A survey and inspection firm flies its own large first-person-view (FPV) quadcopters and repairs them itself. It needs a bare frame kit for 15 inch propellers, to which it adds its own motors, boards, camera and battery. The machines work outdoors in dry weather, land on grass and sometimes hit things. A crash that breaks one corner should be cheap to mend in the field, in a few minutes and with no soldering. The boards need shelter from knocks, air for cooling, and a way in for a USB plug.

The maker is a general plastics and light-metal firm. It has its own machining, sheet metal, printing and moulding shops, and buys in castings, extrusions, sheet stock and hardware.

| Need | Target or limit |
|---|---|
| Propellers | four, 381 mm, driven directly; at least 60 mm between discs |
| Each rotor | 21 N in hover, 50 N in bursts, torque up to 2 N m |
| Payload (battery and camera gear) | 6 kg, strapped on a flat top; straps 20 to 25 mm wide |
| Bare frame | at most 900 g |
| Size without propellers | at most 620 x 620 x 55 mm |
| Motor base | four M4 on a 25 mm circle |
| Boards | 30.5 mm (M3) and 20 mm (M2) square patterns; speed controller up to 56 x 56 mm; stack 18 mm high |
| Video transmitter | same two patterns, SMA antenna socket |
| Camera | 19 mm wide, M2 side screws, 14 mm lens barrel ending 10 mm ahead of the screws; tilts from level to at least 35 degrees up, set with a hand key |
| Repair of one broken corner | hand keys only; boards and wiring stay in place |
| Volume | 3,000 a year |
| Works cost | at most 70 euros |

**Design reasoning**

**What the rotors ask**

Four rotors at 21 N hold up 84 N, an aircraft of about 8.6 kg. In a burst they give 200 N, so everything aboard feels 200/8.6 = 23 m/s², and the 6 kg payload loads its deck with 140 N. Each arm must carry 50 N at its motor.

Discs of 381 mm with 60 mm between them need motors at least 441 mm apart. I put each motor 340 mm from the centre, on arms 42.4 degrees from the cross axis. The motors then stand 502 mm apart across and 458.5 mm fore and aft, and the smaller gap is 77 mm.

A single cross-shaped plate would be the simplest structure, but its blank would be over 500 mm each way and one broken arm would scrap it all. The operator pays for repairs, so the four arms are separate and screwed on.

**Arms that are deep but not heavy**

A flat arm 18 mm wide and 8 mm thick is easy to cut. At 50 N it bends too far: with a modulus of 7 GPa its tip rises 50 x 257³/(3 x 7000 x 768) = 53 mm. I keep about the same material but spread it into two decks of 3.5 mm, cut from one 20 mm plate with windows through the side. The underside rises toward the motor, where the arm is 11.5 mm deep.

Beyond the side plate, a single window 121 mm long would be the weak place. At its middle the decks would carry 50 x 101.5/10.7 = 474 N as a couple. The slope of the lower deck takes 21 N of the thrust, which leaves 14.7 N of shear for each deck. That gives 14.7 x 60.5/36.8 = 24 MPa in bending, plus 474/63 = 8 MPa, so 32 MPa in all, and the tip would rise 14.7 x 121³/(12 x 7000 x 64.3) = 5 mm from this window alone. A 6 mm web therefore splits it into two windows of 57.5 mm. In the outer one the couple is 374 N and the shear 16.9 N for each deck, which gives 16.9 x 28.8/36.8 + 374/63 = 19 MPa; the inner one comes to the same.

The price aim decides the material. The four arm blanks are about 1.1 litres of plate. In carbon that is 1.8 kg, and at an assumed 60 euros a kilogram the arms alone would cost over 100 euros. I choose phenolic laminate for the arms and all plates. It weighs much the same, takes about 100 MPa in bending, and doesn't conduct where wires touch it. It is also far less stiff than carbon, and I come back to that in the check.

A side plate ties each front arm to the rear arm behind it, 150 mm out, and stops them swinging and twisting. Its tenons enter the arms' second windows from the side, with one flush screw each. It is 12 mm deep at the outer rim and hollowed to a 2.5 mm skin.

**Getting the bay under 55 mm**

The arm roots are clamped between a 3 mm bottom plate and a 3 mm clamp plate. With the clamp plate on top of full-depth arms, the stack would be 4.5 (feet) + 3 + 20 + 3 + 25 + 2.5 = 58 mm, which is too high. I rebate each root to a 12 mm tongue and lay the clamp plate in the rebate. The height falls to 50 mm and the bay keeps its 25 mm.

The two plates take the arm's bending as a pull and a push 15 mm apart: 50 x (340 - 74)/15 = 890 N. Two M4 screws at 2.2 N m give about 2.75 kN each and the corner M3 about 2.2 kN, 7.7 kN together. At a friction of 0.15 each face holds 1,150 N. The tongue, taken as 22 mm wide less the corner screw's 3.2 mm hole, bends there at 50 x 272/(18.8 x 12²/6) = 30 MPa. A third M4 screw, 83 mm out, lies flush in the arm's top and runs into a press nut under the bottom plate.

Without feet the frame would land on the eight inner screw heads, and a worn head no longer takes a key. Four turned aluminium feet, 10 mm wide and 4.5 mm high, are held by the corner screws and surround their heads. They keep the inner heads 2.3 mm off the ground.

The inner arm screws stand outside a 56 mm square board. The boards sit on 4 mm lock nuts, above the arm screws' tips, with 21 mm left to the deck. Slots in the bottom plate reach the board screws.

The top plate is 2.5 mm thick so that countersunk heads lie flush under the battery. It rests on twelve bought aluminium standoffs, two of them through the nose cover and spacers. Spread over the 102 mm span of the bay, 140 N gives about 22 MPa across the slotted middle.

**Walls, nose and tail**

At 3,000 a year, moulds pay for the shaped pieces, and printing each one would use up more of the price aim. The side covers are 2 mm walls in PA6-GF30. Eyes slide down the standoffs, tabs enter the bottom plate, one screw holds each cover at the nose, and the top plate shuts them in. The right cover has a 40 x 24.5 mm window for the USB plug. Where the motor wires enter, both covers are open below, so they lift off without unsoldering.

The camera sits in a moulded cradle between two 2 mm plates, inside a moulded nose cage. A servo would add mass for an angle that is set on the ground, so an M3 screw on each side clamps the cradle through a curved slot. With only 50 N of clamp each, two screws hold 2 x 50 x 0.15 x 8.5 mm = 0.13 N m. A 20 g camera with its weight 10 mm off the pivot asks 0.002 N m. The slot's ends stop the tilt at 0 and 40 degrees, and a key reaches the screw through the side of the nose. At full tilt the cradle's lower edge stands nearly 3 mm ahead of the nose cage, and the lens barrel's about 4 mm. The bottom plate therefore runs 6 mm ahead of the cage, below the camera's view, and meets a wall first.

The tail bracket is TPU, so that it gives when an antenna is knocked. Its 4.9 mm sleeves grip the two 5 mm rear standoffs without screws. It holds the SMA socket, and a small fork takes the receiver's antennas. The coaxial lead comes over its front wall from the rear bay. Battery leads drop through openings in the top plate.

**Building it and changing an arm**

The cut edges are sealed first. Arms go on the bottom plate, then the outer screws, then the clamp plate with its nuts, board screws and inner standoffs. The inner screws and the corner screws, these through their feet, come from below and are tightened with the arms squared. Side plates slide in, then come the end standoffs, tail bracket, nose with its camera mount, nose cover, side covers and top plate.

To change an arm, the operator unbolts the motor and leaves it on its wires. Two screws free the side plate, which slides out. Four more free the root; the corner screw brings its foot with it. The arm comes out from under the clamp plate, first a few millimetres sideways, because the cover's bulge overhangs the root's rear edge (the front edge on a front arm), and then along its own axis. The other three arms still hold that plate and its boards.

**Check against the brief**

- Disc gap: met, 77 mm.
- Size: met, 556 x 509 x 50 mm.
- Mass: estimated at 750 to 825 g, under 900 g; to be weighed.
- Thrust, torque and payload: the stresses worked above for the frame as drawn reach 30 MPa, under a third of the laminate's strength, and 2 N m adds 2000/(7 x 18²/6) = 5 MPa to the decks. Notches and fatigue are still to be worked out; the whole frame is to be tested under load.
- Board stack: met, 21 mm for 18 mm; the board screws reach 18 mm above the lock nuts, so the top nuts must lie within the stack's height. All the hole patterns, the camera width and the SMA socket are provided for, the board screws on the frame fit the 30.5 mm pattern, but the four countersunk M2 x 25 screws with nuts for the 20 mm one aren't in the parts list yet and must be added.
- Shelter and cooling: covers and plates surround the boards, and their windows and slots let air in. Neither protection nor cooling is shown yet; knocks and board temperatures are to be tested.
- Straps: met. The neck slots are 42 mm long; the 22 mm edge slots take only the narrower straps.
- Camera tilt: met, 40 degrees.
- Repair of a corner: met by changing an arm, with six frame screws and four motor screws; the time is to be tested.
- Works cost: not costed, so 70 euros isn't shown. Phenolic plate, moulded covers and bought standoffs serve it, but routing, moulds, hardware and assembly must be priced before release.
- Volume: routing and five moulded pieces suit 3,000 a year.

Stiffness is the main weak spot. At full thrust the two outer windows let the tip rise (13.1 + 16.9) x 57.5³/(12 x 7000 x 64.3) = 1.1 mm. The stretch of the decks adds 2 x 50 x 128 x 208/(7000 x 63) = 6 mm, where 128 is the mean square of the thrust's lever over the decks' spacing, along 208 mm of arm. The give of the root adds to that. How the flight controller copes with that must be tested before any loaded flight.

The root's grip has a margin of only 1.3 and depends on screw tension, so a sheet in the kit has the screws checked after the first flight and after every crash. A slip is stopped within a few tenths of a millimetre by the screws in their holes and the clamp plate's edge, but it would leave the motor with some millimetres of play. Losing 23% of the tension or friction uses up the margin, so the tension left by a hand key and by creep in the laminate must be measured before release; if it falls short, the root needs larger screws. Sheets differ in thickness, so each rebate is cut to a height from the arm's underside that leaves a tongue of 12 ± 0.1 mm, and a spare arm is clamped like the others. Arms come in two hands, so the operator stocks both. The feet will wear, and are changed with one screw each. The covers' windows let rain in. At full tilt a branch that passes above the bottom plate's lip can still hit the cradle and the lens barrel. That stays open: the cage's face on both sides of the lens window would have to come about 5 mm forward, and the bottom plate with it, while the lintel stays back, out of the camera's view.

design.py (build123d, millimetres) builds the pieces and their assembly, and ends with product, the parts list, where each made piece names the folder of its shop programs. Its other words: bodies: what moves as one, the first standing still; joins: how the copies of a body hold; joints: a tree, each at 0 in the pose drawn; holds_by: the pair that keeps a setting, or hand, or load; stops: copies that meet at the end of a range; order: each copy with the way it comes from, and how far; show: about six seconds of the product at work; carries: the load of its use; yearly: how many are made in a year; spec: the ratings, loads, sizes and flows of such a product; tools: tool points with their payload. Part 1 of 2:

FILE: design.py
"""The nose points to -y."""

import math
from functools import cache

from build123d import *


# Layers, from the floor up
FOOT_H = 4.5  # the frame stands on four feet, clear of its screw heads
BOTTOM_T = 3
ARM_T = 20
TONGUE_T = 12  # an arm's root, rebated for the clamp plate
CLAMP_T = 3
BAY_H = 25
TOP_T = 2.5  # takes countersunk heads, so that the battery lies on a flat deck
Z_BOTTOM = FOOT_H
Z_ARM = Z_BOTTOM + BOTTOM_T
Z_PAD = Z_ARM + ARM_T
Z_CLAMP = Z_ARM + TONGUE_T
Z_BAY = Z_CLAMP + CLAMP_T
Z_TOP = Z_BAY + BAY_H
Z_DECK = Z_TOP + TOP_T
BODY_H = TONGUE_T + CLAMP_T + BAY_H

# Holes and plays
M2_CLEAR = 2.2
M3_CLEAR = 3.2
M4_CLEAR = 4.2
M3_MOULDED = 3.4
M3, M4 = 3, 4
M3_PITCH = 0.5
PLAY = 0.3  # round a moulding, and between routed edges
DRAFT, DEEP_DRAFT = 1, 0.5  # degrees; the smaller one in bores and on the nose
EDGE_CHAMFER = 0.3  # on moulded ends
SMALL_R, CORNER_R = 1, 3  # where a corner has no radius of its own

# Arms: u runs outward from the centre of the body, v across
ARM_ANGLE = 42.4
MOTOR_U = 340
ARM_W = 18
PAD_W = 29
PAD_NECK_U, PAD_FROM_U, PAD_TO_U, PAD_POINT_U = 310, 331, 352, 380
PAD_NECK_R, PAD_FROM_R, PAD_TO_R, PAD_POINT_R = 60, 45, 28, 4
MOTOR_CIRCLE = 25  # motor base, 4 x M4 on a 25 mm circle
MOTOR_BORE = 10
PAD_PIN_CIRCLE, PAD_PIN_D = 16, 2
TIP_T, TAPER_FROM_U, TAPER_TO_U = 11.5, 105, 301  # the underside rises toward the pad; the woven top face stays uncut
DECK_T = 3.5  # above and below the windows and the fork
ARM_WINDOWS = [(91, 121, 5.5, 5.5), (127, 172, 2.5, 2.5), (178, 235.5, 4.5, 3), (241.5, 299, 3, 2.2)]  # from, to, and the corner radii there; the second one takes a side plate's tenon
RECESS_FROM_U, RECESS_TO_U, RECESS_R, RECESS_FLOOR_V = 71, 88, 3, -6  # a blind window in the flank of the root
FORK_CORE_R = 17  # the pad stays solid round the motor screws
ROOT_W, WIDEN_U, WIDEN_R = 22, 100, 100  # an arm widens toward the body
FLANK_BLEND_R, SHOULDER_BLEND_R = 18, 10  # and sweeps out into its wall
GATE_FROM_Y, GATE_TO_Y = 24, 65  # here the root fills the cover's wall, flush with it
HEEL_W, HEEL_R = 4, 5
ROOT_END_U = 36  # the roots end short of the board screws
REBATE_WAIST, REBATE_CORNER, REBATE_SHOULDER, REBATE_R = (47, 0), (54, 50.5), (22, 64.5), 5  # the clamp plate's ear nests in it
REBATE_RUN_OUT = [(30, 14), (30, -14)]  # u and v, past the end of the root
INNER_SCREWS_U = (44, 56)  # outside a speed controller of 56 x 56
OUTER_SCREW_U = 83
ROOT_EAR_U, ROOT_EAR_R = 91, 8  # the ears of the bottom plate, under the roots

# Side plates; depths from the top face, which is flush with the arms
SIDE_T, SIDE_EDGE_T, SIDE_SKIN_T = 12, 7, 2.5  # at the outer rim, at the inner rim and the ends, and between them
SIDE_RIM_W, SIDE_POCKET_R = 3, 5
SIDE_X = 115
SIDE_W, SIDE_WAIST_W = 46, 35
LOBE_PITCH, LOBE_L, WAIST_L = 80, 40, 22
LOBE_R = 9
SIDE_NECK_X, SIDE_NECK_Y, SIDE_NECK_R, SIDE_BLEND_R = 128, 79, 25, 20
SIDE_TIP_U, SIDE_TIP_W = 173, 1  # the blend into an arm ends in a land
SIDE_SLOT_L, SIDE_SLOT_W, SIDE_SLOT_PITCH = 35, 4.5, 31
RIM_WINDOWS = [(0, 30), (41, 34), (80, 28)]  # middle and length, fore and aft
RIM_WINDOW_H, RIM_WINDOW_X = 6, 9
BRACE_SCREW_U = 150
CROTCH_U, TENON_FROM_U, TENON_V, TENON_EDGE, TENON_R = 131, 140, 6.5, 5.5, 4  # under an arm's upper deck

# Outline of the body
MID_X, MID_Y, MID_R = 54, 50, 5
NECK_X, NECK_Y, NECK_R = 35, 65, 22
NECK_END_X, NECK_FRONT_Y, NECK_FRONT_R, NECK_REAR_Y, NECK_REAR_R = 34, -103, 8, 99, 4
BROW_X, BROW_Y, BROW_R = 23, -113.5, 4
TAIL_X, TAIL_FROM_Y, TAIL_TO_Y, TAIL_R = 26, 106, 136, 6
TOP_END_X, TOP_END_Y = 24, 142.5
NOSE_X, NOSE_Y, NOSE_R = 24.5, -137, 4

# Standoffs
CORNER_POST = (48.5, 48)
INNER_POST = (20.5, 51)
FRONT_POST = (16, -101.5)
REAR_POST = (17, 131)
NOSE_POST = (20, -132.5)  # inserts in the corners of the cage
STANDOFF_D, TAP_DEPTH = 5, 10  # knurled round M3 standoffs, as sold for such frames
EYE_BORE, EYE_D, EYE_T = 5.6, 9.4, 2  # where a moulding goes round a standoff
FOOT_D, FOOT_BORE, FOOT_FLOOR_T = 10, 6.2, 1.5  # a foot goes round the head of each corner screw

# Openings of the top plate; shaped ones as corners (x, y, radius)
SPINE_SLOT_L, SPINE_SLOT_W, SLOT_PITCH = 25, 5, 32
EDGE_SLOT_L, EDGE_SLOT_W = 22, 3.5
STRAP_SLOT_L, STRAP_SLOT_W, STRAP_SLOT_X = 38, 9, 26.5
STRAP_OUTER_R, STRAP_INNER_R = 2.5, 6
NECK_SLOT_L, NECK_SLOT_W, NECK_SLOT_X, NECK_SLOT_Y = 42, 4.5, 27.5, 77
TEARDROP = [(3, 51, 2), (9, 51, 4), (14.5, 56, 2.5), (13.5, 59.5, 1.5), (7, 59.5, 4), (3, 55, 4)]
CROSS_SLOT_L, CROSS_SLOT_W, CROSS_SLOT_R, CROSS_SLOT_X, CROSS_SLOT_Y = 16, 6, 2, 12.5, 115.5
TAIL_WINDOW = [(12, 127, 3), (12, 135.5, 3), (21.5, 135.5, 2), (21.5, 140, 2)]
PLUG_HOLE_L, PLUG_HOLE_W = 10, 8
TIE_SLOT_L, TIE_SLOT_W, TIE_SLOT_Y = 11, 2, -110
BROW_SLOT_L, BROW_SLOT_Y = 6, -102.5
RECEIVER_PITCH = 18

# Bottom plate and clamp plate
STACK_LARGE, STACK_SMALL = 30.5, 20  # square patterns of flight controllers and video transmitters
VTX_Y = 92
VENT_L, VENT_W = 28, 6
BAY_WINDOW_L, BAY_WINDOW_W, BAY_WINDOW_R = 26, 12, 4
FRONT_BAY_L, FRONT_BAY_W, FRONT_BAY_Y = 28, 36, -81
HATCH_W = 7.5  # the board screws of both patterns go in and out through four slots
POST_KEY_HOLE = 7.5  # under the screws of the inner standoffs
TAIL_DRAIN_L, TAIL_DRAIN_W = 36, 5
FLOOR_SLOT_L, FLOOR_SLOT_W, FLOOR_SLOT_Y = 21, 24, -120  # the tilted camera's heel dips into it
NOSE_LIP, NOSE_EAR = 6, 2  # the bottom plate stands out round the nose, and ahead of a tilted lens
BOTTOM_END_X, BOTTOM_END_Y = 21, 152
CHIN_Y, CHIN_R, JAW_Y, JAW_R = -105, 10, -122, 15
BOTTOM_NECK_R = 8
CLAMP_WAIST_R, CLAMP_CROTCH_Y, CLAMP_CROTCH_W, CLAMP_WEB_R = 60, 43, 14, 10
CLAMP_LUG, CLAMP_LUG_R = 5.5, 5  # round each inner standoff
PRESS_NUT_HOLE = {M3: 4.2, M4: 5.4}  # shanks of the press nuts
M4_SINK_D, M3_SINK_D, M2_SINK_D = 9.1, 6.8, 4.8  # ISO 10642 heads, flush

# Nose
NOSE_BAY_H = 30
CAGE_H = NOSE_BAY_H - PLAY  # the cover is clamped on its standoffs, clear of the cage
CAGE_WALL, CAGE_END_Y = 2, -96
NOSE_COVER_T = 2
Z_NOSE = Z_ARM + NOSE_BAY_H
STEP_H = NOSE_BAY_H + NOSE_COVER_T
SPACER_H = BODY_H - STEP_H
NOSE_RECESS, RECESS_FROM_X, RECESS_TO_X = 0.7, 11, 14
NOSE_NOTCH_X, NOSE_NOTCH_Y = 6, -111
NOSE_TONGUE_X, NOSE_TONGUE_Y = 21.5, -107  # the cover narrows between the cage's ears
COVER_SLOT_L, COVER_SLOT_W, COVER_SLOT_Y = 11, 2.5, -118
LENS_WINDOW_W, LINTEL_H = 25, 3
JAMB_LEAN = 3  # degrees; the window widens downward
LINTEL_BEVEL = 1.2  # a lens barrel of 14 passes 2 under it at full tilt
KEY_WINDOW_L, KEY_WINDOW_H, KEY_WINDOW_R, KEY_WINDOW_Y = 10, 15, 4, -123.5  # level with the pivot; a straight key reaches the clamp screw at every tilt
KEY_HOLE = 5  # for the camera's own screws
MOUNT_SCREW = (-113.5, 5)  # y and height of the screw that draws a camera plate against the cage
MOUNT_SEAT_D, MOUNT_SEAT_DEPTH = 7.5, 2.5
MOUNT_BOSS_D, MOUNT_PAD_D, MOUNT_PAD_T = 7, 10, 4.5
CAGE_TIE_H, CAGE_GAP_W, CAGE_GAP_DRAFT = 5, 40, 3  # the rear wall is cut down for the camera's lead
INSERT_D, INSERT_L, INSERT_BOSS_H = 4, 4, 6
CHEEK_SCREW = (-103, 31)  # y and height of the screw that holds a side cover to the cage
CAGE_EAR_D, CAGE_BOSS_D, CAGE_BOSS_X, PILOT_D = 7, 6.2, 30, 2.4

# Camera mount, for a 19 mm micro camera with M2 side screws
CAMERA_W = 19.5
PIVOT_Y, PIVOT_H = -129, 13  # at full tilt a lens 10 ahead of it still reaches the face of the nose
PIVOT_D, PIVOT_PLAY = 7, 0.4
TILT = 40
TILT_R = 8.5  # pivot to clamp screw
CHEEK_T, CHEEK_ROOT_R, CHEEK_END_R = 4, 4.3, 4
BAR_T, BAR_W, COLLAR_T = 1.8, 9, 2.5  # the collar swings through the lens window
CAMERA_HEAD_D, CAMERA_HEAD_DEPTH = 4.4, 4  # the camera's screws go in through the stub axles
CAMERA_PLATE_T = 2
CAMERA_PLATE_FROM, CAMERA_PLATE_TO = -134.3, -107
FLOOR_TAB_Y, FLOOR_TAB_L = -120, 18
ROOF_TAB_Y, ROOF_TAB_L = -110, 6
TAB_SHORT, TAB_PLAY, RELIEF_R = 0.3, 0.4, 1
Z_PIVOT = Z_ARM + PIVOT_H
CRADLE_X = CAMERA_W / 2 + CHEEK_T
CAMERA_PLATE_X = CRADLE_X + CAMERA_PLATE_T / 2
MOUNT_X = CRADLE_X + CAMERA_PLATE_T

# Side covers; heights over the bottom plate
COVER_WALL = 2
COVER_H = BODY_H - PLAY
COVER_FROM_Y, COVER_TO_Y, COVER_RUN_OUT = -116, 136, 30  # the wall is drawn on past its edges, then trimmed
TUCK_X, TUCK_R = 31, 10  # along the necks the wall tucks in under the bulges
CHEEK = [(24, -112.5, 5), (34, -108, 5), (34, -96, 5), (TUCK_X, -91, 5)]
BROW_END_X, BROW_SLANT = 5, 4  # over the nose, where the wall all but meets its twin; degrees
HAUNCH = [(TUCK_X, 101, 4), (25.5, 107, 5)]
BULGE = [  # y, the crest's x and height, and the radius with which it rolls under
    (34, 51.5, 33, 6), (39, 55.5, 31, 7), (44, 56.5, 30.5, 7), (49, 56, 30.5, 7), (54, 52, 30.5, 8), (59, 46.5, 29.5, 9), (64, 42, 28, 11),
    (69, 39, 27, 11), (74, 38, 26.5, 11), (79, 37.5, 26.5, 11), (84, 37.5, 26.5, 11), (89, 37.5, 27, 11), (94, 36, 28, 10), (99, 28, 30, 8),
]
BELLY = [(-25, 52.5, 17, 8), (-19, 55.5, 17, 16), (-10, 56.5, 17, 20), (0, 56.5, 17, 20), (10, 56.5, 17, 20), (19, 55.5, 17, 16), (25, 52.5, 17, 8)]  # round the middle window
BULGE_CROWN_R = 32  # above its crest a bulge leans back toward the top plate
FAIRING = [(21, 83.5), (22.5, 78.5), (25.5, 74.5), (30, 71)]  # height, and how far along the arm its corner lies: the wall sweeps down onto the root
FAIRING_FROM, FAIRING_TO, FAIRING_V, FAIRING_R = (52.5, 27), (37, 60.5), 0.5, 11
COVER_TAB_Y, COVER_TAB_L = 78, 12  # in slots of the bottom plate
WELL_D, WELL_BOSS_D = 6.2, 9.4  # for the head of the cheek's screw

# Windows of the covers, as corners (y, height, radius)
MID_WINDOW = [(-20, 12, 3), (20, 12, 3), (20, 19, 5), (15, 26, 4), (-15, 26, 4), (-20, 19, 5)]
SILL_SLOT = [(-19, 3, 1.9), (19, 3, 1.9), (19, 7, 1.9), (-19, 7, 1.9)]
WIRE_NOTCH = [(27, 19, 0), (30, 19, 0), (33, 27, 1), (23, 27, 1)]  # the motor wires enter here; it is open below, so the cover lifts off them
CORNER_WINDOW = [(28.5, 30.5, 1), (35, 30.5, 1), (33, 37, 1), (26, 37, 1)]
FRONT_WINDOW = [(-120, 9, 0), (-76, 9, 2), (-74, 16, 4), (-84, 22.5, 8), (-98, 24.5, 0), (-120, 24.5, 0)]
CHIN_SLOT = [(-102, 3, 1.2), (-91, 3, 1.2), (-91, 6, 1.2), (-102, 6, 1.2)]
REAR_WINDOW = [(109, 9, 2), (130, 9, 2), (130, 27, 3), (123, 34, 3), (109, 34, 2)]
HEEL_SLOT = [(112, 3, 1.2), (128, 3, 1.2), (128, 6, 1.2), (112, 6, 1.2)]
NECK_HOLE = [(83, 7, 3.4), (91, 7, 3.4), (91, 14, 3.4), (83, 14, 3.4)]
SERVICE_WINDOWS = [  # the right flank is open to the flight controller's USB plug, and vents both bays
    [(-19.5, 10.5, 4), (19.5, 10.5, 4), (19.5, 35, 5), (-19.5, 35, 5)],
    [(-80, 6, 2), (-69, 6, 3), (-69, 21, 4), (-90, 24, 0), (-90, 12, 0)],
    [(-92, 28, 3.4), (-72, 28, 3.4), (-72, 35, 3.4), (-92, 35, 3.4)],
    [(70, 24, 4.9), (90, 24, 4.9), (90, 34, 4.9), (70, 34, 4.9)],
    [(72, 6, 4.4), (92, 6, 4.4), (92, 15, 4.4), (72, 15, 4.4)],
]

# Tail bracket; heights over the bottom plate
BRACKET_WALL = 2
BRACKET_FRONT_Y = 134
BRACKET_PLAN = [(23, BRACKET_FRONT_Y, 1), (23, 154, 10), (13, 162, 2)]
BRACKET_RIM = [(142, 28), (148, 21), (162.5, 21), (166.5, 32)]  # y and height: it steps down behind the body and sweeps up to the crossbar
BRACKET_RIB_Y = 152
BOOM_W, BOOM_FROM_H, BOOM_END_Y, BOOM_END_T = 19, 8, 170, 3
SMA_HOLE, SMA_H = 6.5, 17  # SMA bulkhead socket
SMA_NOTCH_W = 10  # the socket's hexagon and its lead pass through the rib
WING_END = [(21, 153, 8), (12.5, 160, 2), (9.5, 160, 1)]  # pockets beside the boom
DRAIN_D, TRAY_DRAIN_Y, WING_DRAIN_X, BOOM_DRAIN_Y = 3, 143, 15.5, 157
SLEEVE_H = COVER_H - EYE_T - PLAY  # under the eye of a side cover
SLEEVE_BORE, SLEEVE_WAIST_H = 4.9, 18  # grips its standoff
CROSSBAR_W, CROSSBAR_T = 6, 3.5
PADDLE_X, PADDLE_SPLAY, PADDLE_RISE = 10, 35, 40  # where it leaves the crossbar; degrees aft, and up
PADDLE_L, PADDLE_W, PADDLE_T, PADDLE_R, PADDLE_TAPER = 9, 7, 3.5, 2, 3

# Bought fasteners
BUTTON = {M3: (5.7, 0.25, 1.65, 2.6, 3), M4: (7.6, 0.33, 2.2, 3.4, 4)}  # diameter, rim, height, crown's diameter, dome's radius
KEY = {M3: (2, 1.1), M4: (2.5, 1.4)}  # across flats, depth
CAP_D, CAP_H, CAP_KEY_AF, CAP_KEY_DEPTH = 5.5, 3, 2.5, 1.6
SUNK_D = {M3: 6.72, M4: 8.96}
TAPPING_D, TAPPING_L, PAN_D, PAN_H, PAN_R, CROSS_L, CROSS_W, CROSS_DEPTH = 2.9, 9.5, 5.5, 2.4, 1, 3, 0.6, 1.4
WASHER_D, WASHER_T = 7, 0.5
NUT_AF, NUT_H, LOCK_NUT_H, LOCK_RING_D = 5.5, 2.4, 4, 5.2
PRESS_NUT_D, PRESS_NUT_H, PRESS_NUT_SHANK = {M3: 6.3, M4: 7.9}, {M3: 1.5, M4: 2}, 0.9
PLATE_SCREW_L, NOSE_SCREW_L, BOARD_SCREW_L, TILT_SCREW_L = 8, 20, 25, 6
INNER_SCREW_L, OUTER_SCREW_L, CORNER_SCREW_L, FLUSH_SCREW_L, MOUNT_SCREW_L = 20, 25, 25, 10, 10

ON_FLOOR = (Align.CENTER, Align.CENTER, Align.MIN)
HANGING = (Align.CENTER, Align.CENTER, Align.MAX)


def turned(x, y, angle):
    a = math.radians(angle)
    return x * math.cos(a) - y * math.sin(a), x * math.sin(a) + y * math.cos(a)


def lean(angle):
    return math.tan(math.radians(angle))


def on_arm(u, v=0):
    """A point of the rear right arm, as x and y."""
    return turned(u, v, ARM_ANGLE)


def in_arm(corners):
    """Corners (x, y, radius) at the rear right arm, as u and v."""
    return [(*turned(x, y, -ARM_ANGLE), r) for x, y, r in corners]


def crossing(a, b, v):
    """Where the line through a and b crosses the line v beside the axis of the rear right arm."""
    from_v, to_v = (turned(*point, -ARM_ANGLE)[1] for point in (a, b))
    return tuple(p + (q - p) * (v - from_v) / (to_v - from_v) for p, q in zip(a, b))


def at_x(a, b, x):
    """The point at x on the line through a and b."""
    return x, a[1] + (b[1] - a[1]) * (x - a[0]) / (b[0] - a[0])


def at_y(a, b, y):
    return at_x(a[::-1], b[::-1], y)[::-1]


def pair(x, y):
    return [(x, y), (-x, y)]


def fore_and_aft(x, y):
    return [(x, y), (x, -y)]


def four(x, y):
    return [(x, y), (-x, y), (-x, -y), (x, -y)]


def on_arms(*stations):
    """The points at these distances on the axes of all four arms."""
    return [point for u in stations for point in four(*on_arm(u))]


def on_axis(*stations):
    return [(u, 0) for u in stations]


def mirrored_x(corners):
    return [(-x, y, r) for x, y, r in reversed(corners)]


def mirrored_y(corners):
    return [(x, -y, r) for x, y, r in reversed(corners)]


def both_sides(corners):
    return corners + mirrored_x([c for c in corners if c[0]])


def both_ends(corners):
    return mirrored_y([c for c in corners if c[1]]) + corners


def outline(corners):
    """A closed outline through corners (x, y, radius), counter-clockwise."""
    with BuildSketch() as sketch:
        Polygon(*[(x, y) for x, y, _ in corners], align=None)
        for x, y, radius in corners:
            if radius:
                fillet(sketch.vertices().sort_by_distance((x, y, 0))[0], radius)
    return sketch.sketch


def level(height):
    return Plane.XY.offset(height)


FLANK, SHOULDER = ((MID_X, 0), (MID_X, MID_Y)), ((MID_X, MID_Y), (NECK_X, NECK_Y))  # the lines of the body's wall on either side of a root
FLANK_BLEND = (*crossing(*FLANK, -ROOT_W / 2), FLANK_BLEND_R)
SHOULDER_BLEND = (*crossing(*SHOULDER, ROOT_W / 2), SHOULDER_BLEND_R)
BAY_POSTS = four(*CORNER_POST) + four(*INNER_POST)  # all eight stand on the clamp plate
END_POSTS = pair(*REAR_POST) + pair(*FRONT_POST)
TAIL_FLANK = [(NECK_END_X, NECK_REAR_Y, NECK_REAR_R), (TAIL_X, TAIL_FROM_Y, TAIL_R), (TAIL_X, TAIL_TO_Y, TAIL_R)]
ROOT_HOLES = on_axis(*INNER_SCREWS_U)
CORNER_HOLE = turned(*CORNER_POST, -ARM_ANGLE)
CROSSBAR_Y, CROSSBAR_H = BOOM_END_Y - BOOM_END_T, BRACKET_RIM[-1][1]


def top_outline():
    shoulder = [(MID_X, MID_Y, MID_R), (NECK_X, NECK_Y, NECK_R)]
    brow = [(BROW_X, BROW_Y, BROW_R), (NECK_END_X, NECK_FRONT_Y, NECK_FRONT_R)]
    return outline(both_sides(brow + both_ends(shoulder) + TAIL_FLANK + [(TOP_END_X, TOP_END_Y, CORNER_R)]))


def tab_slots(x, stations, tab_length, tab_t):
    """Slots for tabs on both sides; a tab's corners stop in the round ends."""
    with BuildSketch() as slots:
        with Locations(*[point for y in stations for point in pair(x, y)]):
            SlotCenterToCenter(tab_length - 2 * TAB_PLAY, tab_t + TAB_PLAY, rotation=90)
    return slots.sketch


def underside(u):
    """Height of an arm's underside over the bottom plate."""
    return (ARM_T - TIP_T) * min(max((u - TAPER_FROM_U) / (TAPER_TO_U - TAPER_FROM_U), 0), 1)


def arm_plan():
    """Spear-shaped pad, straight shank, and a root that sweeps out into the flank on one side and the shoulder on the other."""
    shank = [(WIDEN_U, -ARM_W / 2, WIDEN_R), (PAD_NECK_U, -ARM_W / 2, PAD_NECK_R), (PAD_FROM_U, -PAD_W / 2, PAD_FROM_R), (PAD_TO_U, -PAD_W / 2, PAD_TO_R)]
    flank_y, (toe_x, toe_y) = GATE_FROM_Y + PLAY, at_y(*SHOULDER, GATE_TO_Y - PLAY)
    flank = in_arm([(MID_X - 2 * HEEL_W, flank_y, HEEL_R), (MID_X, flank_y, SMALL_R), FLANK_BLEND])
    shoulder = in_arm([SHOULDER_BLEND, (toe_x, toe_y, SMALL_R), (toe_x - HEEL_W, toe_y - HEEL_W, SMALL_R)])
    end = (ROOT_END_U, -ARM_W / 2, CORNER_R)
    return outline([end] + flank + shank + [(PAD_POINT_U, 0, PAD_POINT_R)] + mirrored_y(shank) + shoulder + mirrored_y([end]))


def arm_rebate():
    """Takes the clamp plate's ear, so that the bay begins below the arms' top face."""
    flank = crossing(REBATE_WAIST, REBATE_CORNER, -ROOT_W)
    return outline(in_arm([(*point, REBATE_R) for point in (flank, REBATE_CORNER, REBATE_SHOULDER)]) + [(*point, REBATE_R) for point in REBATE_RUN_OUT])


def arm_windows():
    with BuildSketch(Plane.XZ) as windows:
        for from_u, to_u, from_r, to_r in ARM_WINDOWS:
            roof = ARM_T - DECK_T
            add(outline([(from_u, underside(from_u) + DECK_T, from_r), (to_u, underside(to_u) + DECK_T, to_r), (to_u, roof, to_r), (from_u, roof, from_r)]))
    return windows.sketch


def arm_recess():
    with BuildSketch(Plane.XZ.offset(-RECESS_FLOOR_V)) as recess:
        with Locations(((RECESS_FROM_U + RECESS_TO_U) / 2, ARM_T / 2)):
            RectangleRounded(RECESS_TO_U - RECESS_FROM_U, ARM_T - 2 * DECK_T, RECESS_R)
    return recess.sketch


def make_cw_arm():
    """Rear right and front left, whose rotors turn the same way. One thick plate, tapered underneath; windows through its side leave two decks and a forked tip."""
    with BuildPart() as arm:
        extrude(arm_plan(), ARM_T)
        with BuildSketch(Plane.XZ):
            Polygon((TAPER_FROM_U, 0), (PAD_POINT_U, 0), (PAD_POINT_U, ARM_T - TIP_T), (TAPER_TO_U, ARM_T - TIP_T), align=None)
        extrude(amount=PAD_W, both=True, mode=Mode.SUBTRACT)
        extrude(level(TONGUE_T) * arm_rebate(), ARM_T, mode=Mode.SUBTRACT)
        extrude(arm_windows(), PAD_W, both=True, mode=Mode.SUBTRACT)
        extrude(arm_recess(), PAD_W, mode=Mode.SUBTRACT)

        # The fork, beyond the motor screws
        with BuildSketch(level(ARM_T - DECK_T)):
            with Locations((MOTOR_U, 0)):
                Rectangle(PAD_POINT_U - MOTOR_U, PAD_W, align=(Align.MIN, Align.CENTER))
                Circle(FORK_CORE_R, mode=Mode.SUBTRACT)
        extrude(amount=2 * DECK_T - TIP_T, mode=Mode.SUBTRACT)

        with Locations((MOTOR_U, 0)):
            Hole(MOTOR_BORE / 2)
            with PolarLocations(MOTOR_CIRCLE / 2, 4, 45):
                Hole(M4_CLEAR / 2)
            with PolarLocations(PAD_PIN_CIRCLE / 2, 4, 45):
                Hole(PAD_PIN_D / 2)
        with Locations(*ROOT_HOLES):
            Hole(M4_CLEAR / 2)
        with Locations(CORNER_HOLE):
            Hole(M3_CLEAR / 2)
        with Locations((OUTER_SCREW_U, 0, ARM_T)):
            CounterSinkHole(M4_CLEAR / 2, M4_SINK_D / 2, counter_sink_angle=90)
        with Locations((BRACE_SCREW_U, 0, ARM_T)):
            CounterSinkHole(M3_CLEAR / 2, M3_SINK_D / 2, 2 * DECK_T, counter_sink_angle=90)
    return arm.part


def make_ccw_arm():
    """Rear left and front right."""
    with BuildPart() as arm:
        add(make_cw_arm())
        mirror(about=Plane.XZ, mode=Mode.REPLACE)
    return arm.part


def on_side(u, v, radius):
    """A corner at the rear right arm, from the middle of the side plate."""
    x, y = on_arm(u, v)
    return x - SIDE_X, y, radius


def side_flank(inset=0):
    """The rear half of a side plate's outer edge, from the waist over a lobe to the neck."""
    lobe_end = (LOBE_PITCH + LOBE_L) / 2
    corners = [(SIDE_WAIST_W / 2, WAIST_L / 2, LOBE_R), (SIDE_W / 2, lobe_end - LOBE_L, LOBE_R), (SIDE_W / 2, lobe_end, LOBE_R), (SIDE_NECK_X - SIDE_X, SIDE_NECK_Y, SIDE_NECK_R)]
    return [(x - inset, y, r) for x, y, r in corners]


def side_corner(x, v, radius):
    """A corner at x on a side plate, v beside the axis of the rear arm."""
    return x, crossing((SIDE_X + x, 0), (SIDE_X + x, 1), v)[1], radius


SEAM_V = -ARM_W / 2 - PLAY / 2
BRACE_SCREW = on_side(BRACE_SCREW_U, 0, 0)[:2]


def side_plan():
    """With a tenon at each end; their ends are parallel, so the plate slides in from the side."""
    tenon_end = [(0, BRACE_SCREW[1] + TENON_EDGE), (1, BRACE_SCREW[1] + TENON_EDGE)]
    tenon = [(x - SIDE_X, y, TENON_R) for x, y in (crossing(*tenon_end, v) for v in (SEAM_V, TENON_V))] + [on_side(TENON_FROM_U, TENON_V, TENON_R), on_side(CROTCH_U, SEAM_V, TENON_R)]
    tip = [side_corner(SIDE_NECK_X - SIDE_X, SEAM_V - SIDE_TIP_W, SIDE_BLEND_R), on_side(SIDE_TIP_U, SEAM_V - SIDE_TIP_W, 0), on_side(SIDE_TIP_U, SEAM_V, 0)]
    rear = side_flank() + tip + tenon + mirrored_x(side_flank()[:-1])
    return outline(rear + mirrored_y(rear))


def side_rebate():
    """Lowers the rear tenon under the arm's upper deck."""
    from_u, to_u = CROTCH_U - 3 * TENON_R, SIDE_TIP_U + 3 * TENON_R
    return outline([on_side(u, v, SIDE_POCKET_R) for u, v in ((from_u, SEAM_V), (to_u, SEAM_V), (to_u, ARM_W / 2), (from_u, ARM_W / 2))])


def side_relief():
    """All of the underside but the outer rim."""
    rim_x = SIDE_NECK_X - SIDE_X - SIDE_RIM_W
    end = side_corner(rim_x, ARM_W / 2, SIDE_POCKET_R)
    rear = side_flank(SIDE_RIM_W) + [end, (-SIDE_W / 2 - SIDE_POCKET_R, end[1], SIDE_POCKET_R)]
    return outline(rear + mirrored_y(rear))


def side_pocket():
    rim_x = SIDE_NECK_X - SIDE_X - SIDE_RIM_W
    inner = [(x + SIDE_RIM_W, y, r) for x, y, r in mirrored_x(side_flank()[:-1])]
    rear = side_flank(SIDE_RIM_W) + [side_corner(rim_x, SEAM_V - SIDE_RIM_W, SIDE_POCKET_R), on_side(CROTCH_U, SEAM_V - SIDE_RIM_W, LOBE_R)] + inner
    return outline(rear + mirrored_y(rear))


def side_slots():
    with BuildSketch() as slots:
        with GridLocations(SIDE_SLOT_PITCH, LOBE_PITCH, 2, 2):
            SlotOverall(SIDE_SLOT_L, SIDE_SLOT_W, rotation=90)
    return slots.sketch


def rim_windows():
    with BuildSketch(Plane.YZ.offset(RIM_WINDOW_X)) as windows:
        for y, length in RIM_WINDOWS:
            with Locations(*set(pair(y, SIDE_T / 2))):
                SlotOverall(length, RIM_WINDOW_H)
    return windows.sketch


def make_side_plate():
    """Ties a front arm to a rear arm, flush with their top faces and blended into their edges. It is hollowed underneath, and its deep outer rim has windows. Turned end for end, it serves the left side."""
    with BuildPart() as plate:
        extrude(side_plan(), SIDE_T)
        extrude(side_slots(), SIDE_T, mode=Mode.SUBTRACT)
        extrude(side_relief(), SIDE_T - SIDE_EDGE_T, mode=Mode.SUBTRACT)
        extrude(side_pocket(), SIDE_T - SIDE_SKIN_T, mode=Mode.SUBTRACT)
        with BuildSketch(level(SIDE_T - DECK_T)):
            add(side_rebate())
            mirror(about=Plane.XZ)
        extrude(amount=DECK_T, dir=(0, 0, 1), mode=Mode.SUBTRACT)
        extrude(rim_windows(), SIDE_W, mode=Mode.SUBTRACT)
        with Locations(*fore_and_aft(*BRACE_SCREW)):
            Hole(PRESS_NUT_HOLE[M3] / 2)
    return plate.part


def make_bottom_plate():
    """The keel, from nose to tail, with an ear under each arm."""
    ear_x, ear_y = NOSE_X + NOSE_EAR, NOSE_Y - NOSE_EAR
    nose = [
        (RECESS_FROM_X, NOSE_Y - NOSE_LIP, CORNER_R),
        (RECESS_TO_X, ear_y, CORNER_R),
        (ear_x, ear_y, NOSE_R + NOSE_EAR),
        (ear_x, JAW_Y, JAW_R),
        (NECK_X, CHIN_Y, CHIN_R),
    ]
    ear = [(*on_arm(ROOT_EAR_U, way * ARM_W / 2), ROOT_EAR_R) for way in (-1, 1)]
    shoulder = [FLANK_BLEND, *ear, SHOULDER_BLEND, (NECK_X, NECK_Y, BOTTOM_NECK_R)]
    with BuildPart() as plate:
        extrude(outline(both_sides(nose + both_ends(shoulder) + TAIL_FLANK + [(BOTTOM_END_X, BOTTOM_END_Y, TAIL_R)])), BOTTOM_T)
        with BuildSketch():
            SlotOverall(VENT_L, VENT_W, rotation=90)
            with PolarLocations((STACK_LARGE + STACK_SMALL) / 2 / math.sqrt(2), 4, 45):
                SlotCenterToCenter((STACK_LARGE - STACK_SMALL) / math.sqrt(2), HATCH_W)
            with Locations((0, VTX_Y)):
                RectangleRounded(BAY_WINDOW_W, BAY_WINDOW_L, BAY_WINDOW_R)
            with Locations((0, FRONT_BAY_Y)):
                RectangleRounded(FRONT_BAY_W, FRONT_BAY_L, BAY_WINDOW_R)
            with Locations((0, FLOOR_SLOT_Y)):
                RectangleRounded(FLOOR_SLOT_L, FLOOR_SLOT_W, CORNER_R)
            with Locations((0, TRAY_DRAIN_Y)):
                SlotOverall(TAIL_DRAIN_L, TAIL_DRAIN_W)
            add(tab_slots(CAMERA_PLATE_X, [FLOOR_TAB_Y], FLOOR_TAB_L, CAMERA_PLATE_T))
            add(tab_slots(TUCK_X - COVER_WALL / 2, [COVER_TAB_Y, -COVER_TAB_Y], COVER_TAB_L + 2 * TAB_PLAY, COVER_WALL + PLAY))
        extrude(amount=BOTTOM_T, mode=Mode.SUBTRACT)
        with Locations(*on_arms(*INNER_SCREWS_U)):
            Hole(M4_CLEAR / 2)
        with Locations(*on_arms(OUTER_SCREW_U)):
            Hole(PRESS_NUT_HOLE[M4] / 2)
        with Locations(*END_POSTS, *pair(*NOSE_POST), *four(*CORNER_POST)):
            Hole(M3_CLEAR / 2)
        with Locations(*four(*INNER_POST)):
            Hole(POST_KEY_HOLE / 2)
        with Locations((0, VTX_Y)):
            with GridLocations(STACK_LARGE, STACK_LARGE, 2, 2):
                Hole(M3_CLEAR / 2)
            with GridLocations(STACK_SMALL, STACK_SMALL, 2, 2):
                Hole(M2_CLEAR / 2)
    return plate.part


def make_clamp_plate():
    """Lies in the rebates of the four roots, inside the covers; it carries the inner press nuts, the board screws and the eight standoffs round the bay."""
    x, y = INNER_POST
    corner, shoulder = ((px - PLAY, py - PLAY / 2) for px, py in (REBATE_CORNER, REBATE_SHOULDER))
    ear = [
        (REBATE_WAIST[0] - PLAY, 0, CLAMP_WAIST_R),
        (*corner, REBATE_R),
        (*at_y(corner, shoulder, y + CLAMP_LUG), CLAMP_WEB_R),
        (x - CLAMP_LUG, y + CLAMP_LUG, CLAMP_LUG_R),
        (CLAMP_CROTCH_W / 2, CLAMP_CROTCH_Y, CLAMP_WEB_R),
    ]
    with BuildPart() as plate:
        extrude(outline(both_sides(both_ends(ear))), CLAMP_T)
        with BuildSketch():
            SlotOverall(VENT_L, VENT_W, rotation=90)
        extrude(amount=CLAMP_T, mode=Mode.SUBTRACT)
        with Locations(*on_arms(*INNER_SCREWS_U)):
            Hole(PRESS_NUT_HOLE[M4] / 2)
        with Locations(*four(*CORNER_POST)):
            Hole(M3_CLEAR / 2)
        with Locations(Rot(180, 0, 0)):
            with Locations(*four(*INNER_POST)):
                CounterSinkHole(M3_CLEAR / 2, M3_SINK_D / 2, counter_sink_angle=90)
            with GridLocations(STACK_LARGE, STACK_LARGE, 2, 2):
                CounterSinkHole(M3_CLEAR / 2, M3_SINK_D / 2, counter_sink_angle=90)
            with GridLocations(STACK_SMALL, STACK_SMALL, 2, 2):
                CounterSinkHole(M2_CLEAR / 2, M2_SINK_D / 2, counter_sink_angle=90)
    return plate.part


def make_top_plate():
    """The battery deck, with flush screws, and slots for straps, ties and leads."""
    inner, outer, end = STRAP_SLOT_X - STRAP_SLOT_W / 2, STRAP_SLOT_X + STRAP_SLOT_W / 2, STRAP_SLOT_L / 2
    strap_slot = [(outer, -end, STRAP_OUTER_R), (outer, end, STRAP_OUTER_R), (inner, end, STRAP_INNER_R), (inner, -end, STRAP_INNER_R)]
    shaped = [strap_slot, TEARDROP, mirrored_y(TEARDROP)]
    with BuildPart() as plate:
        extrude(top_outline(), TOP_T)
        for corners in shaped + [mirrored_x(c) for c in shaped] + [both_sides(TAIL_WINDOW)]:
            extrude(outline(corners), TOP_T, mode=Mode.SUBTRACT)
        with BuildSketch():
            with GridLocations(0, SLOT_PITCH, 1, 3):
                SlotOverall(SPINE_SLOT_L, SPINE_SLOT_W, rotation=90)
            with GridLocations(2 * CORNER_POST[0], SLOT_PITCH, 2, 3):
                SlotOverall(EDGE_SLOT_L, EDGE_SLOT_W, rotation=90)
            with Locations(*four(NECK_SLOT_X, NECK_SLOT_Y)):
                SlotOverall(NECK_SLOT_L, NECK_SLOT_W, rotation=90)
            with Locations(*pair(CROSS_SLOT_X, CROSS_SLOT_Y)):
                RectangleRounded(CROSS_SLOT_L, CROSS_SLOT_W, CROSS_SLOT_R)
            with Locations((0, FRONT_POST[1])):
                SlotOverall(PLUG_HOLE_L, PLUG_HOLE_W)
            with Locations((0, TIE_SLOT_Y)):
                SlotOverall(TIE_SLOT_L, TIE_SLOT_W)
            with Locations(*pair(NECK_SLOT_X, BROW_SLOT_Y)):
                SlotOverall(BROW_SLOT_L, TIE_SLOT_W, rotation=90)
        extrude(amount=TOP_T, mode=Mode.SUBTRACT)
        with Locations(*upright(BAY_POSTS + END_POSTS, TOP_T)):
            CounterSinkHole(M3_CLEAR / 2, M3_SINK_D / 2, counter_sink_angle=90)
        with Locations(*pair(RECEIVER_PITCH / 2, NECK_SLOT_Y)):
            Hole(M2_CLEAR / 2)
    return plate.part


def make_nose_cover():
    """Lid of the camera bay, clamped between the nose standoffs and their spacers."""
    right = [
        (RECESS_FROM_X, NOSE_Y + NOSE_RECESS, CORNER_R),
        (RECESS_TO_X, NOSE_Y, CORNER_R),
        (NOSE_X, NOSE_Y, NOSE_R),
        (NOSE_X, NOSE_TONGUE_Y - CORNER_R, CORNER_R),
        (NOSE_TONGUE_X, NOSE_TONGUE_Y, CORNER_R),
        (NOSE_TONGUE_X, CAGE_END_Y, CORNER_R),
        (NOSE_NOTCH_X, CAGE_END_Y, CORNER_R),
        (NOSE_NOTCH_X, NOSE_NOTCH_Y, CORNER_R),
    ]
    with BuildPart() as cover:
        extrude(outline(both_sides(right)), NOSE_COVER_T)
        extrude(tab_slots(CAMERA_PLATE_X, [ROOF_TAB_Y], ROOF_TAB_L, CAMERA_PLATE_T), NOSE_COVER_T, mode=Mode.SUBTRACT)
        with BuildSketch():
            with Locations((0, COVER_SLOT_Y)):
                SlotOverall(COVER_SLOT_L, COVER_SLOT_W)
        extrude(amount=NOSE_COVER_T, mode=Mode.SUBTRACT)
        with Locations(*pair(*FRONT_POST)):
            Hole(M3_CLEAR / 2)
    return cover.part


def make_camera_plate():
    """Lies flat about the pivot, x toward the tail and y up; its tabs place it, a screw holds it, and the ends of its curved slot are the tilt's stops."""
    front, back = CAMERA_PLATE_FROM - PIVOT_Y, CAMERA_PLATE_TO - PIVOT_Y
    floor, roof = -PIVOT_H, NOSE_BAY_H - PIVOT_H
    floor_tab, roof_tab = FLOOR_TAB_Y - PIVOT_Y, ROOF_TAB_Y - PIVOT_Y
    with BuildPart() as plate:
        with BuildSketch():
            with Locations((front, floor)):
                Rectangle(back - front, NOSE_BAY_H, align=Align.MIN)
            with Locations((floor_tab, floor)):
                Rectangle(FLOOR_TAB_L, BOTTOM_T - TAB_SHORT, align=(Align.CENTER, Align.MAX))
            with Locations((roof_tab, roof)):
                Rectangle(ROOF_TAB_L, NOSE_COVER_T - TAB_SHORT, align=(Align.CENTER, Align.MIN))
            reach = FLOOR_TAB_L / 2 + RELIEF_R
            with Locations((floor_tab - reach, floor), (floor_tab + reach, floor), (roof_tab - ROOF_TAB_L / 2 - RELIEF_R, roof)):
                Circle(RELIEF_R, mode=Mode.SUBTRACT)
            with BuildLine(mode=Mode.PRIVATE):
                sweep_of_screw = CenterArc((0, 0), TILT_R, -TILT, TILT)
            SlotArc(sweep_of_screw, M3_CLEAR, mode=Mode.SUBTRACT)
        extrude(amount=CAMERA_PLATE_T)
        Hole((PIVOT_D + PIVOT_PLAY) / 2)
        with Locations((MOUNT_SCREW[0] - PIVOT_Y, MOUNT_SCREW[1] - PIVOT_H)):
            Hole(PRESS_NUT_HOLE[M3] / 2)
    return plate.part


def cradle_holes():
    """Through the right cheek: a seat for the insert, and the way to the camera's own screw."""
    inside = Plane.YZ.offset(CAMERA_W / 2)
    with BuildPart() as holes:
        with Locations(inside):
            Cylinder(M2_CLEAR / 2, CHEEK_T, align=ON_FLOOR)
            with Locations((0, 0, CHEEK_T + CAMERA_PLATE_T)):
                Cylinder(CAMERA_HEAD_D / 2, CAMERA_HEAD_DEPTH, align=HANGING)
            with Locations((TILT_R, 0)):
                Cylinder(INSERT_D / 2, CHEEK_T, align=ON_FLOOR)
    return holes.part


def cradle_opening():
    """Narrowest at the pivot, where the camera is screwed."""
    with BuildPart() as opening:
        with BuildSketch(Plane.XZ):
            Rectangle(CAMERA_W, CAMERA_W)
        extrude(amount=2 * BAR_W, both=True, taper=-DEEP_DRAFT)
    return opening.part


def make_camera_cradle():
    """A collar that the camera slides into from the front; a hollow stub axle and a threaded insert on each cheek. It fits either way up."""
    with BuildPart() as cradle:
        with BuildSketch(Plane.XZ):
            RectangleRounded(CAMERA_W + 2 * COLLAR_T, CAMERA_W + 2 * BAR_T, COLLAR_T)
        extrude(amount=BAR_W / 2, both=True, taper=DRAFT)
        with BuildSketch(Plane.YZ):
            flank = (CHEEK_ROOT_R - CHEEK_END_R) * CHEEK_END_R / TILT_R
            with BuildLine():
                ThreePointArc((0, CHEEK_ROOT_R), (-CHEEK_ROOT_R, 0), (0, -CHEEK_ROOT_R))
                Line((0, -CHEEK_ROOT_R), (TILT_R + flank, -CHEEK_END_R))
                ThreePointArc((TILT_R + flank, -CHEEK_END_R), (TILT_R + CHEEK_END_R, 0), (TILT_R + flank, CHEEK_END_R))
                Line((TILT_R + flank, CHEEK_END_R), (0, CHEEK_ROOT_R))
            make_face()
        extrude(amount=CRADLE_X, both=True)
        Cylinder(PIVOT_D / 2, 2 * MOUNT_X, rotation=(0, 90, 0))
        chamfer(cradle.edges().group_by(Axis.X)[0] + cradle.edges().group_by(Axis.X)[-1], EDGE_CHAMFER)
        add([cradle_holes(), cradle_holes().mirror(Plane.YZ)], mode=Mode.SUBTRACT)
        add(cradle_opening(), mode=Mode.SUBTRACT)
    return cradle.part


def cage_body(wall=0, height=CAGE_H):
    """The nose as a solid, or with wall the room inside it; both widen upward."""
    grown = (height - CAGE_H) * lean(DEEP_DRAFT) - wall
    with BuildPart() as body:
        plan = outline(both_sides([(NOSE_X + grown, NOSE_Y - grown, NOSE_R + grown), (NOSE_X + grown, CAGE_END_Y + grown, CORNER_R + grown)]))
        extrude(level(height) * plan, -height, taper=DEEP_DRAFT)
    return body.part


def cage_room():
    """The inside of the cage, less what stands on its floor: insert bosses, eyes for the standoffs, and a boss for each camera plate."""
    y, high = MOUNT_SCREW
    with BuildPart() as room:
        add(cage_body(CAGE_WALL, BODY_H))
        for posts, d, tall in ((pair(*NOSE_POST), 2 * INSERT_D, INSERT_BOSS_H), (pair(*FRONT_POST), EYE_D, CAGE_TIE_H)):
            with Locations(*posts):
                Cone(d / 2, d / 2 - tall * lean(DRAFT), tall, align=ON_FLOOR, mode=Mode.SUBTRACT)
        for d, x in ((MOUNT_PAD_D, NOSE_X - MOUNT_PAD_T), (MOUNT_BOSS_D, MOUNT_X)):
            foot = d / 2 + high * lean(DRAFT)
            with BuildSketch(Plane.YZ.offset(x), Plane.YZ.offset(-NOSE_X)):
                with BuildLine():
                    Polyline((y - d / 2, high), (y - foot, 0), (y + foot, 0), (y + d / 2, high))
                    ThreePointArc((y + d / 2, high), (y, high + d / 2), (y - d / 2, high))
                make_face()
            extrude(amount=NOSE_X - x, dir=(1, 0, 0), mode=Mode.SUBTRACT)
    return room.part


def cage_side_holes():
    """On the right: the window for the keys, the seat of the camera plate's screw, and the pilot hole for the side cover's."""
    with BuildPart() as holes:
        with BuildSketch(Plane.YZ.offset(NOSE_X)):
            with Locations((KEY_WINDOW_Y, PIVOT_H)):
                RectangleRounded(KEY_WINDOW_L, KEY_WINDOW_H, KEY_WINDOW_R)
            with Locations((PIVOT_Y, PIVOT_H)):
                Circle(KEY_HOLE / 2)
        extrude(amount=-CAGE_WALL - 2 * PLAY)
        with Locations(on_flanks(NOSE_X, *MOUNT_SCREW)[0]):
            Cylinder(MOUNT_SEAT_D / 2, MOUNT_SEAT_DEPTH, align=HANGING)
            Cylinder(M3_MOULDED / 2, NOSE_X - MOUNT_X, align=HANGING)
        with Locations(on_flanks(CAGE_BOSS_X, *CHEEK_SCREW)[0]):
            Cylinder(PILOT_D / 2, TAPPING_L, align=HANGING)
    return holes.part


def lens_window():
    """Open below, under a bevelled lintel."""
    roof, foot = CAGE_H - LINTEL_H, LENS_WINDOW_W / 2 + CAGE_H * lean(JAMB_LEAN)
    with BuildPart() as window:
        with BuildSketch(Plane.YZ):
            front, back = NOSE_Y - SMALL_R, NOSE_Y + CAGE_WALL + PLAY
            Polygon((front, 0), (back + CAGE_WALL, 0), (back, roof), (NOSE_Y + LINTEL_BEVEL, roof), (front, roof + LINTEL_BEVEL + SMALL_R), align=None)
        extrude(amount=foot, both=True)
        with BuildSketch(Plane.XZ):
            Polygon((-foot, 0), (foot, 0), (LENS_WINDOW_W / 2, CAGE_H), (-LENS_WINDOW_W / 2, CAGE_H), align=None)
        extrude(amount=-NOSE_Y + 2 * SMALL_R, mode=Mode.INTERSECT)
    return window.part


def cage_gap():
    """Cuts the rear wall down to a tie."""
    with BuildPart() as gap:
        with BuildSketch(level(BODY_H)):
            with Locations((0, FRONT_POST[1])):
                Rectangle(CAGE_GAP_W, CAGE_GAP_W, align=(Align.CENTER, Align.MIN))
        extrude(amount=CAGE_TIE_H - BODY_H, taper=CAGE_GAP_DRAFT)
    return gap.part

def make_nose_cage():
    """Guard round the camera: two round corners, a lens window, and on each side a window for the keys, a boss for a camera plate and an ear for the side cover's screw."""
    y, high = CHEEK_SCREW
    with BuildPart() as cage:
        add(cage_body())
        with BuildSketch(Plane.YZ):
            with Locations((y, high - CAGE_EAR_D / 2)):
                SlotCenterToCenter(CAGE_EAR_D, CAGE_EAR_D, rotation=90)
        extrude(amount=NOSE_X + PLAY, both=True)
        with Locations((0, y, high)):
            Cylinder(CAGE_BOSS_D / 2, 2 * CAGE_BOSS_X, rotation=(0, 90, 0))
        for hollow in (cage_room(), cage_gap(), lens_window(), cage_side_holes(), cage_side_holes().mirror(Plane.YZ)):
            add(hollow, mode=Mode.SUBTRACT)
        with Locations(*pair(*NOSE_POST)):
            Cylinder(INSERT_D / 2, INSERT_BOSS_H, align=ON_FLOOR, mode=Mode.SUBTRACT)
        with Locations(*pair(*FRONT_POST)):
            Cylinder(EYE_BORE / 2, CAGE_TIE_H, align=ON_FLOOR, mode=Mode.SUBTRACT)
    return cage.part


def bulge(rows, wall):
    """A swelling of a cover's wall, lofted along it; with wall, the room inside it."""
    with BuildPart() as body:
        for k, (y, crest, high, radius) in enumerate(rows):
            before, after = rows[max(k - 1, 0)], rows[min(k + 1, len(rows) - 1)]
            x, under, crown = crest - wall * math.hypot(1, (after[1] - before[1]) / (after[0] - before[0])), radius - wall, BULGE_CROWN_R - wall
            with BuildSketch(Plane.XZ.offset(-y)):
                with BuildLine():
                    below = CenterArc((x - under, high), under, -90, 90)
                    above = CenterArc((x - crown, high), crown, 0, 55)
                    Polyline(above @ 1, (x - BULGE_CROWN_R + wall, high), below @ 0)
                make_face()
        loft()
    return body.part


def fairing(wall):
    """The cove from a cover's corner down onto the rear arm; with wall, the room inside it."""
    def section(high, u):
        ends = [(x - wall, y, 0) for x, y in (FAIRING_FROM, FAIRING_TO)]
        return level(high - wall / 2) * outline([ends[0], (*on_arm(u - 1.5 * wall, FAIRING_V), FAIRING_R), (ends[1][0] - wall, ends[1][1] - wall / 2, 0)])

    (toe_h, toe_u), (top_h, top_u) = FAIRING[0], FAIRING[-1]
    with BuildPart() as body:
        loft([section(*row) for row in FAIRING])
        loft([section(2 * toe_h - top_h, top_u), section(ARM_T, toe_u), section(toe_h, toe_u)], ruled=True)
    return body.part


@cache
def cover_body(wall=0):
    """All that lies inside the right cover's outer face, or with wall inside its inner face."""
    to_y = COVER_TO_Y + COVER_RUN_OUT
    corner = [(MID_X, MID_Y, MID_R), (*at_x(*SHOULDER, TUCK_X), TUCK_R)]
    brow = (-COVER_RUN_OUT, CHEEK[0][1] - (CHEEK[0][0] + COVER_RUN_OUT) * lean(BROW_SLANT), 0)
    plan = outline([brow] + CHEEK + both_ends(corner) + HAUNCH + [(HAUNCH[-1][0], to_y, 0), (-COVER_RUN_OUT, to_y, 0)])
    with BuildPart() as body:
        extrude(level(-COVER_RUN_OUT) * (offset(plan, -wall, kind=Kind.INTERSECTION, mode=Mode.PRIVATE) if wall else plan), BODY_H + 2 * COVER_RUN_OUT)
        for swelling in (bulge(BULGE, wall), fairing(wall)):
            add(swelling)
            add(swelling.mirror(Plane.XZ))
        add(bulge(BELLY, wall))
    return body.part


COVER_EYES = fore_and_aft(*CORNER_POST) + [REAR_POST]


@cache
def cover_room():
    """The inside of the right cover, less three eyes under the top plate and the boss behind the cheek's screw."""
    with BuildPart() as room:
        add(cover_body(COVER_WALL))
        for x, y in COVER_EYES:
            with BuildPart(mode=Mode.SUBTRACT):
                with BuildSketch(level(COVER_H - EYE_T)):
                    with Locations((x, y)):
                        Circle(EYE_D / 2)
                        Polygon((0, -EYE_D / 2), (EYE_D, -EYE_D / 2 - PLAY), (EYE_D, EYE_D / 2 + PLAY), (0, EYE_D / 2), align=None)
                extrude(amount=EYE_T)
                with BuildSketch(Plane.XZ.offset(-y)):
                    slope = 2 * EYE_D * lean(DEEP_DRAFT)
                    with Locations((x, COVER_H - EYE_T / 2)):
                        Polygon((-EYE_D, slope - EYE_T / 2), (EYE_D, -EYE_T / 2), (EYE_D, EYE_T / 2), (-EYE_D, EYE_T / 2 - slope), align=None)
                extrude(amount=EYE_D, both=True, mode=Mode.INTERSECT)
        with Locations(on_flanks(CAGE_BOSS_X, *CHEEK_SCREW)[0]):
            Cone(WELL_BOSS_D / 2, WELL_BOSS_D / 2 + PLAY, WELL_BOSS_D, align=ON_FLOOR, mode=Mode.SUBTRACT)
    return room.part


def cover_profile(more_windows=()):
    """A cover as seen from the side, drawn across its whole depth: two tabs below, a gate for each root, and the windows."""
    gate = [(GATE_FROM_Y, -SMALL_R, 0), (GATE_TO_Y, -SMALL_R, 0), (GATE_TO_Y, ARM_T + PLAY, 0), (GATE_FROM_Y, ARM_T + PLAY, 0)]
    windows = [MID_WINDOW, SILL_SLOT, CORNER_WINDOW, FRONT_WINDOW, CHIN_SLOT, REAR_WINDOW, HEEL_SLOT, NECK_HOLE, gate, mirrored_x(gate), WIRE_NOTCH, mirrored_x(WIRE_NOTCH)]
    with BuildPart() as profile:
        with BuildSketch(Plane.YZ.offset(BROW_END_X)):
            add(outline([(COVER_FROM_Y, 0, SMALL_R), (COVER_TO_Y, 0, SMALL_R), (COVER_TO_Y, COVER_H, SMALL_R), (COVER_FROM_Y, COVER_H, 0)]))
            with Locations(*pair(COVER_TAB_Y, 0)):
                RectangleRounded(COVER_TAB_L, 2 * (BOTTOM_T - TAB_SHORT), SMALL_R)
            for corners in [*windows, *more_windows]:
                add(outline(corners), mode=Mode.SUBTRACT)
        extrude(amount=MID_X + BROW_END_X)

        # Room for the nose, and draft on the brow above it
        x, roof, slope = NOSE_X + 2 * PLAY, STEP_H + PLAY, NOSE_X * lean(DRAFT)
        with BuildSketch(Plane.XZ.offset(-CHEEK[1][1])):
            Polygon((0, -SMALL_R), (x, -SMALL_R), (x, roof), (0, roof + slope), align=None)
            Polygon((0, COVER_H - slope), (x, COVER_H), (x, BODY_H), (0, BODY_H), align=None)
        extrude(amount=COVER_RUN_OUT, mode=Mode.SUBTRACT)
    return profile.part


def cheek_well():
    """Sinks the head of the screw that holds a cover to the nose cage."""
    with BuildPart() as well:
        with Locations(on_flanks(CAGE_BOSS_X, *CHEEK_SCREW)[0]):
            Cylinder(M3_MOULDED / 2, WELL_BOSS_D, align=ON_FLOOR)
            with Locations((0, 0, COVER_WALL)):
                Cylinder(WELL_D / 2, WELL_BOSS_D, align=ON_FLOOR)
    return well.part


def side_cover(more_windows=()):
    """The sculpted wall between bottom and top plate. Its eyes slide down three standoffs, its tabs enter the bottom plate, and one screw holds it to the nose cage."""
    with BuildPart() as cover:
        add(cover_body())
        add(cover_room(), mode=Mode.SUBTRACT)
        add(cover_profile(more_windows), mode=Mode.INTERSECT)
        add(cheek_well(), mode=Mode.SUBTRACT)
        with Locations(*upright(COVER_EYES, COVER_H)):
            Cylinder(EYE_BORE / 2, EYE_T, align=HANGING, mode=Mode.SUBTRACT)
    return cover.part


def make_right_side_cover():
    return side_cover(SERVICE_WINDOWS)


def make_left_side_cover():
    with BuildPart() as cover:
        add(side_cover())
        mirror(about=Plane.YZ, mode=Mode.REPLACE)
    return cover.part


def bracket_sky():
    """All that lies above the tail bracket's rim."""
    from_y, to_y = REAR_POST[1] - BODY_H, BOOM_END_Y + BODY_H
    with BuildPart() as sky:
        with BuildSketch(Plane.YZ):
            Polygon((from_y, BRACKET_RIM[0][1]), *BRACKET_RIM, (to_y, CROSSBAR_H), (to_y, 2 * BODY_H), (from_y, 2 * BODY_H), align=None)
        extrude(amount=MID_X, both=True)
    return sky.part


def bracket_pockets():
    """Four in the tray, each with a drain, the last of which runs on into the boom; a notch in the rib for the antenna's socket; and the upper halves of the sleeves' bores."""
    half, wall = BOOM_W / 2, BRACKET_WALL
    bulkhead_y, rib_y = BRACKET_FRONT_Y + wall, BRACKET_RIB_Y + wall
    wing = [(half, bulkhead_y, SMALL_R), (WING_END[0][0], bulkhead_y, SMALL_R)] + WING_END
    spans = ((bulkhead_y, BRACKET_RIB_Y), (rib_y, WING_END[-1][1]), (rib_y, CROSSBAR_Y))
    middle, sump, boom = (both_sides([(half - wall, from_y, SMALL_R), (half - wall, to_y, SMALL_R)]) for from_y, to_y in spans)
    notch = both_sides([(SMA_NOTCH_W / 2, BRACKET_RIB_Y - wall, SMALL_R), (SMA_NOTCH_W / 2, rib_y + wall, SMALL_R)])
    with BuildPart() as pockets:
        for corners, floor in ((wing, wall), (mirrored_x(wing), wall), (middle, wall), (sump, wall), (boom, BOOM_FROM_H + wall), (notch, SMA_H - SMA_NOTCH_W / 2)):
            extrude(level(CROSSBAR_H) * outline(corners), floor - CROSSBAR_H, taper=DEEP_DRAFT)
        with Locations((0, TRAY_DRAIN_Y), *pair(WING_DRAIN_X, TRAY_DRAIN_Y), (0, BOOM_DRAIN_Y)):
            Cylinder(DRAIN_D / 2, wall, align=ON_FLOOR)
        with Locations(*upright(pair(*REAR_POST), SLEEVE_WAIST_H)):
            Cone(SLEEVE_BORE / 2, SLEEVE_BORE / 2 + BAY_H * lean(DEEP_DRAFT), BAY_H, align=ON_FLOOR)
    return pockets.part


def paddle_plane():
    """The underside of the right paddle, with x along it."""
    return Plane(Pos(PADDLE_X, CROSSBAR_Y + CROSSBAR_W / 2, CROSSBAR_H) * Rot(0, 0, PADDLE_SPLAY) * Rot(0, -PADDLE_RISE, 0))
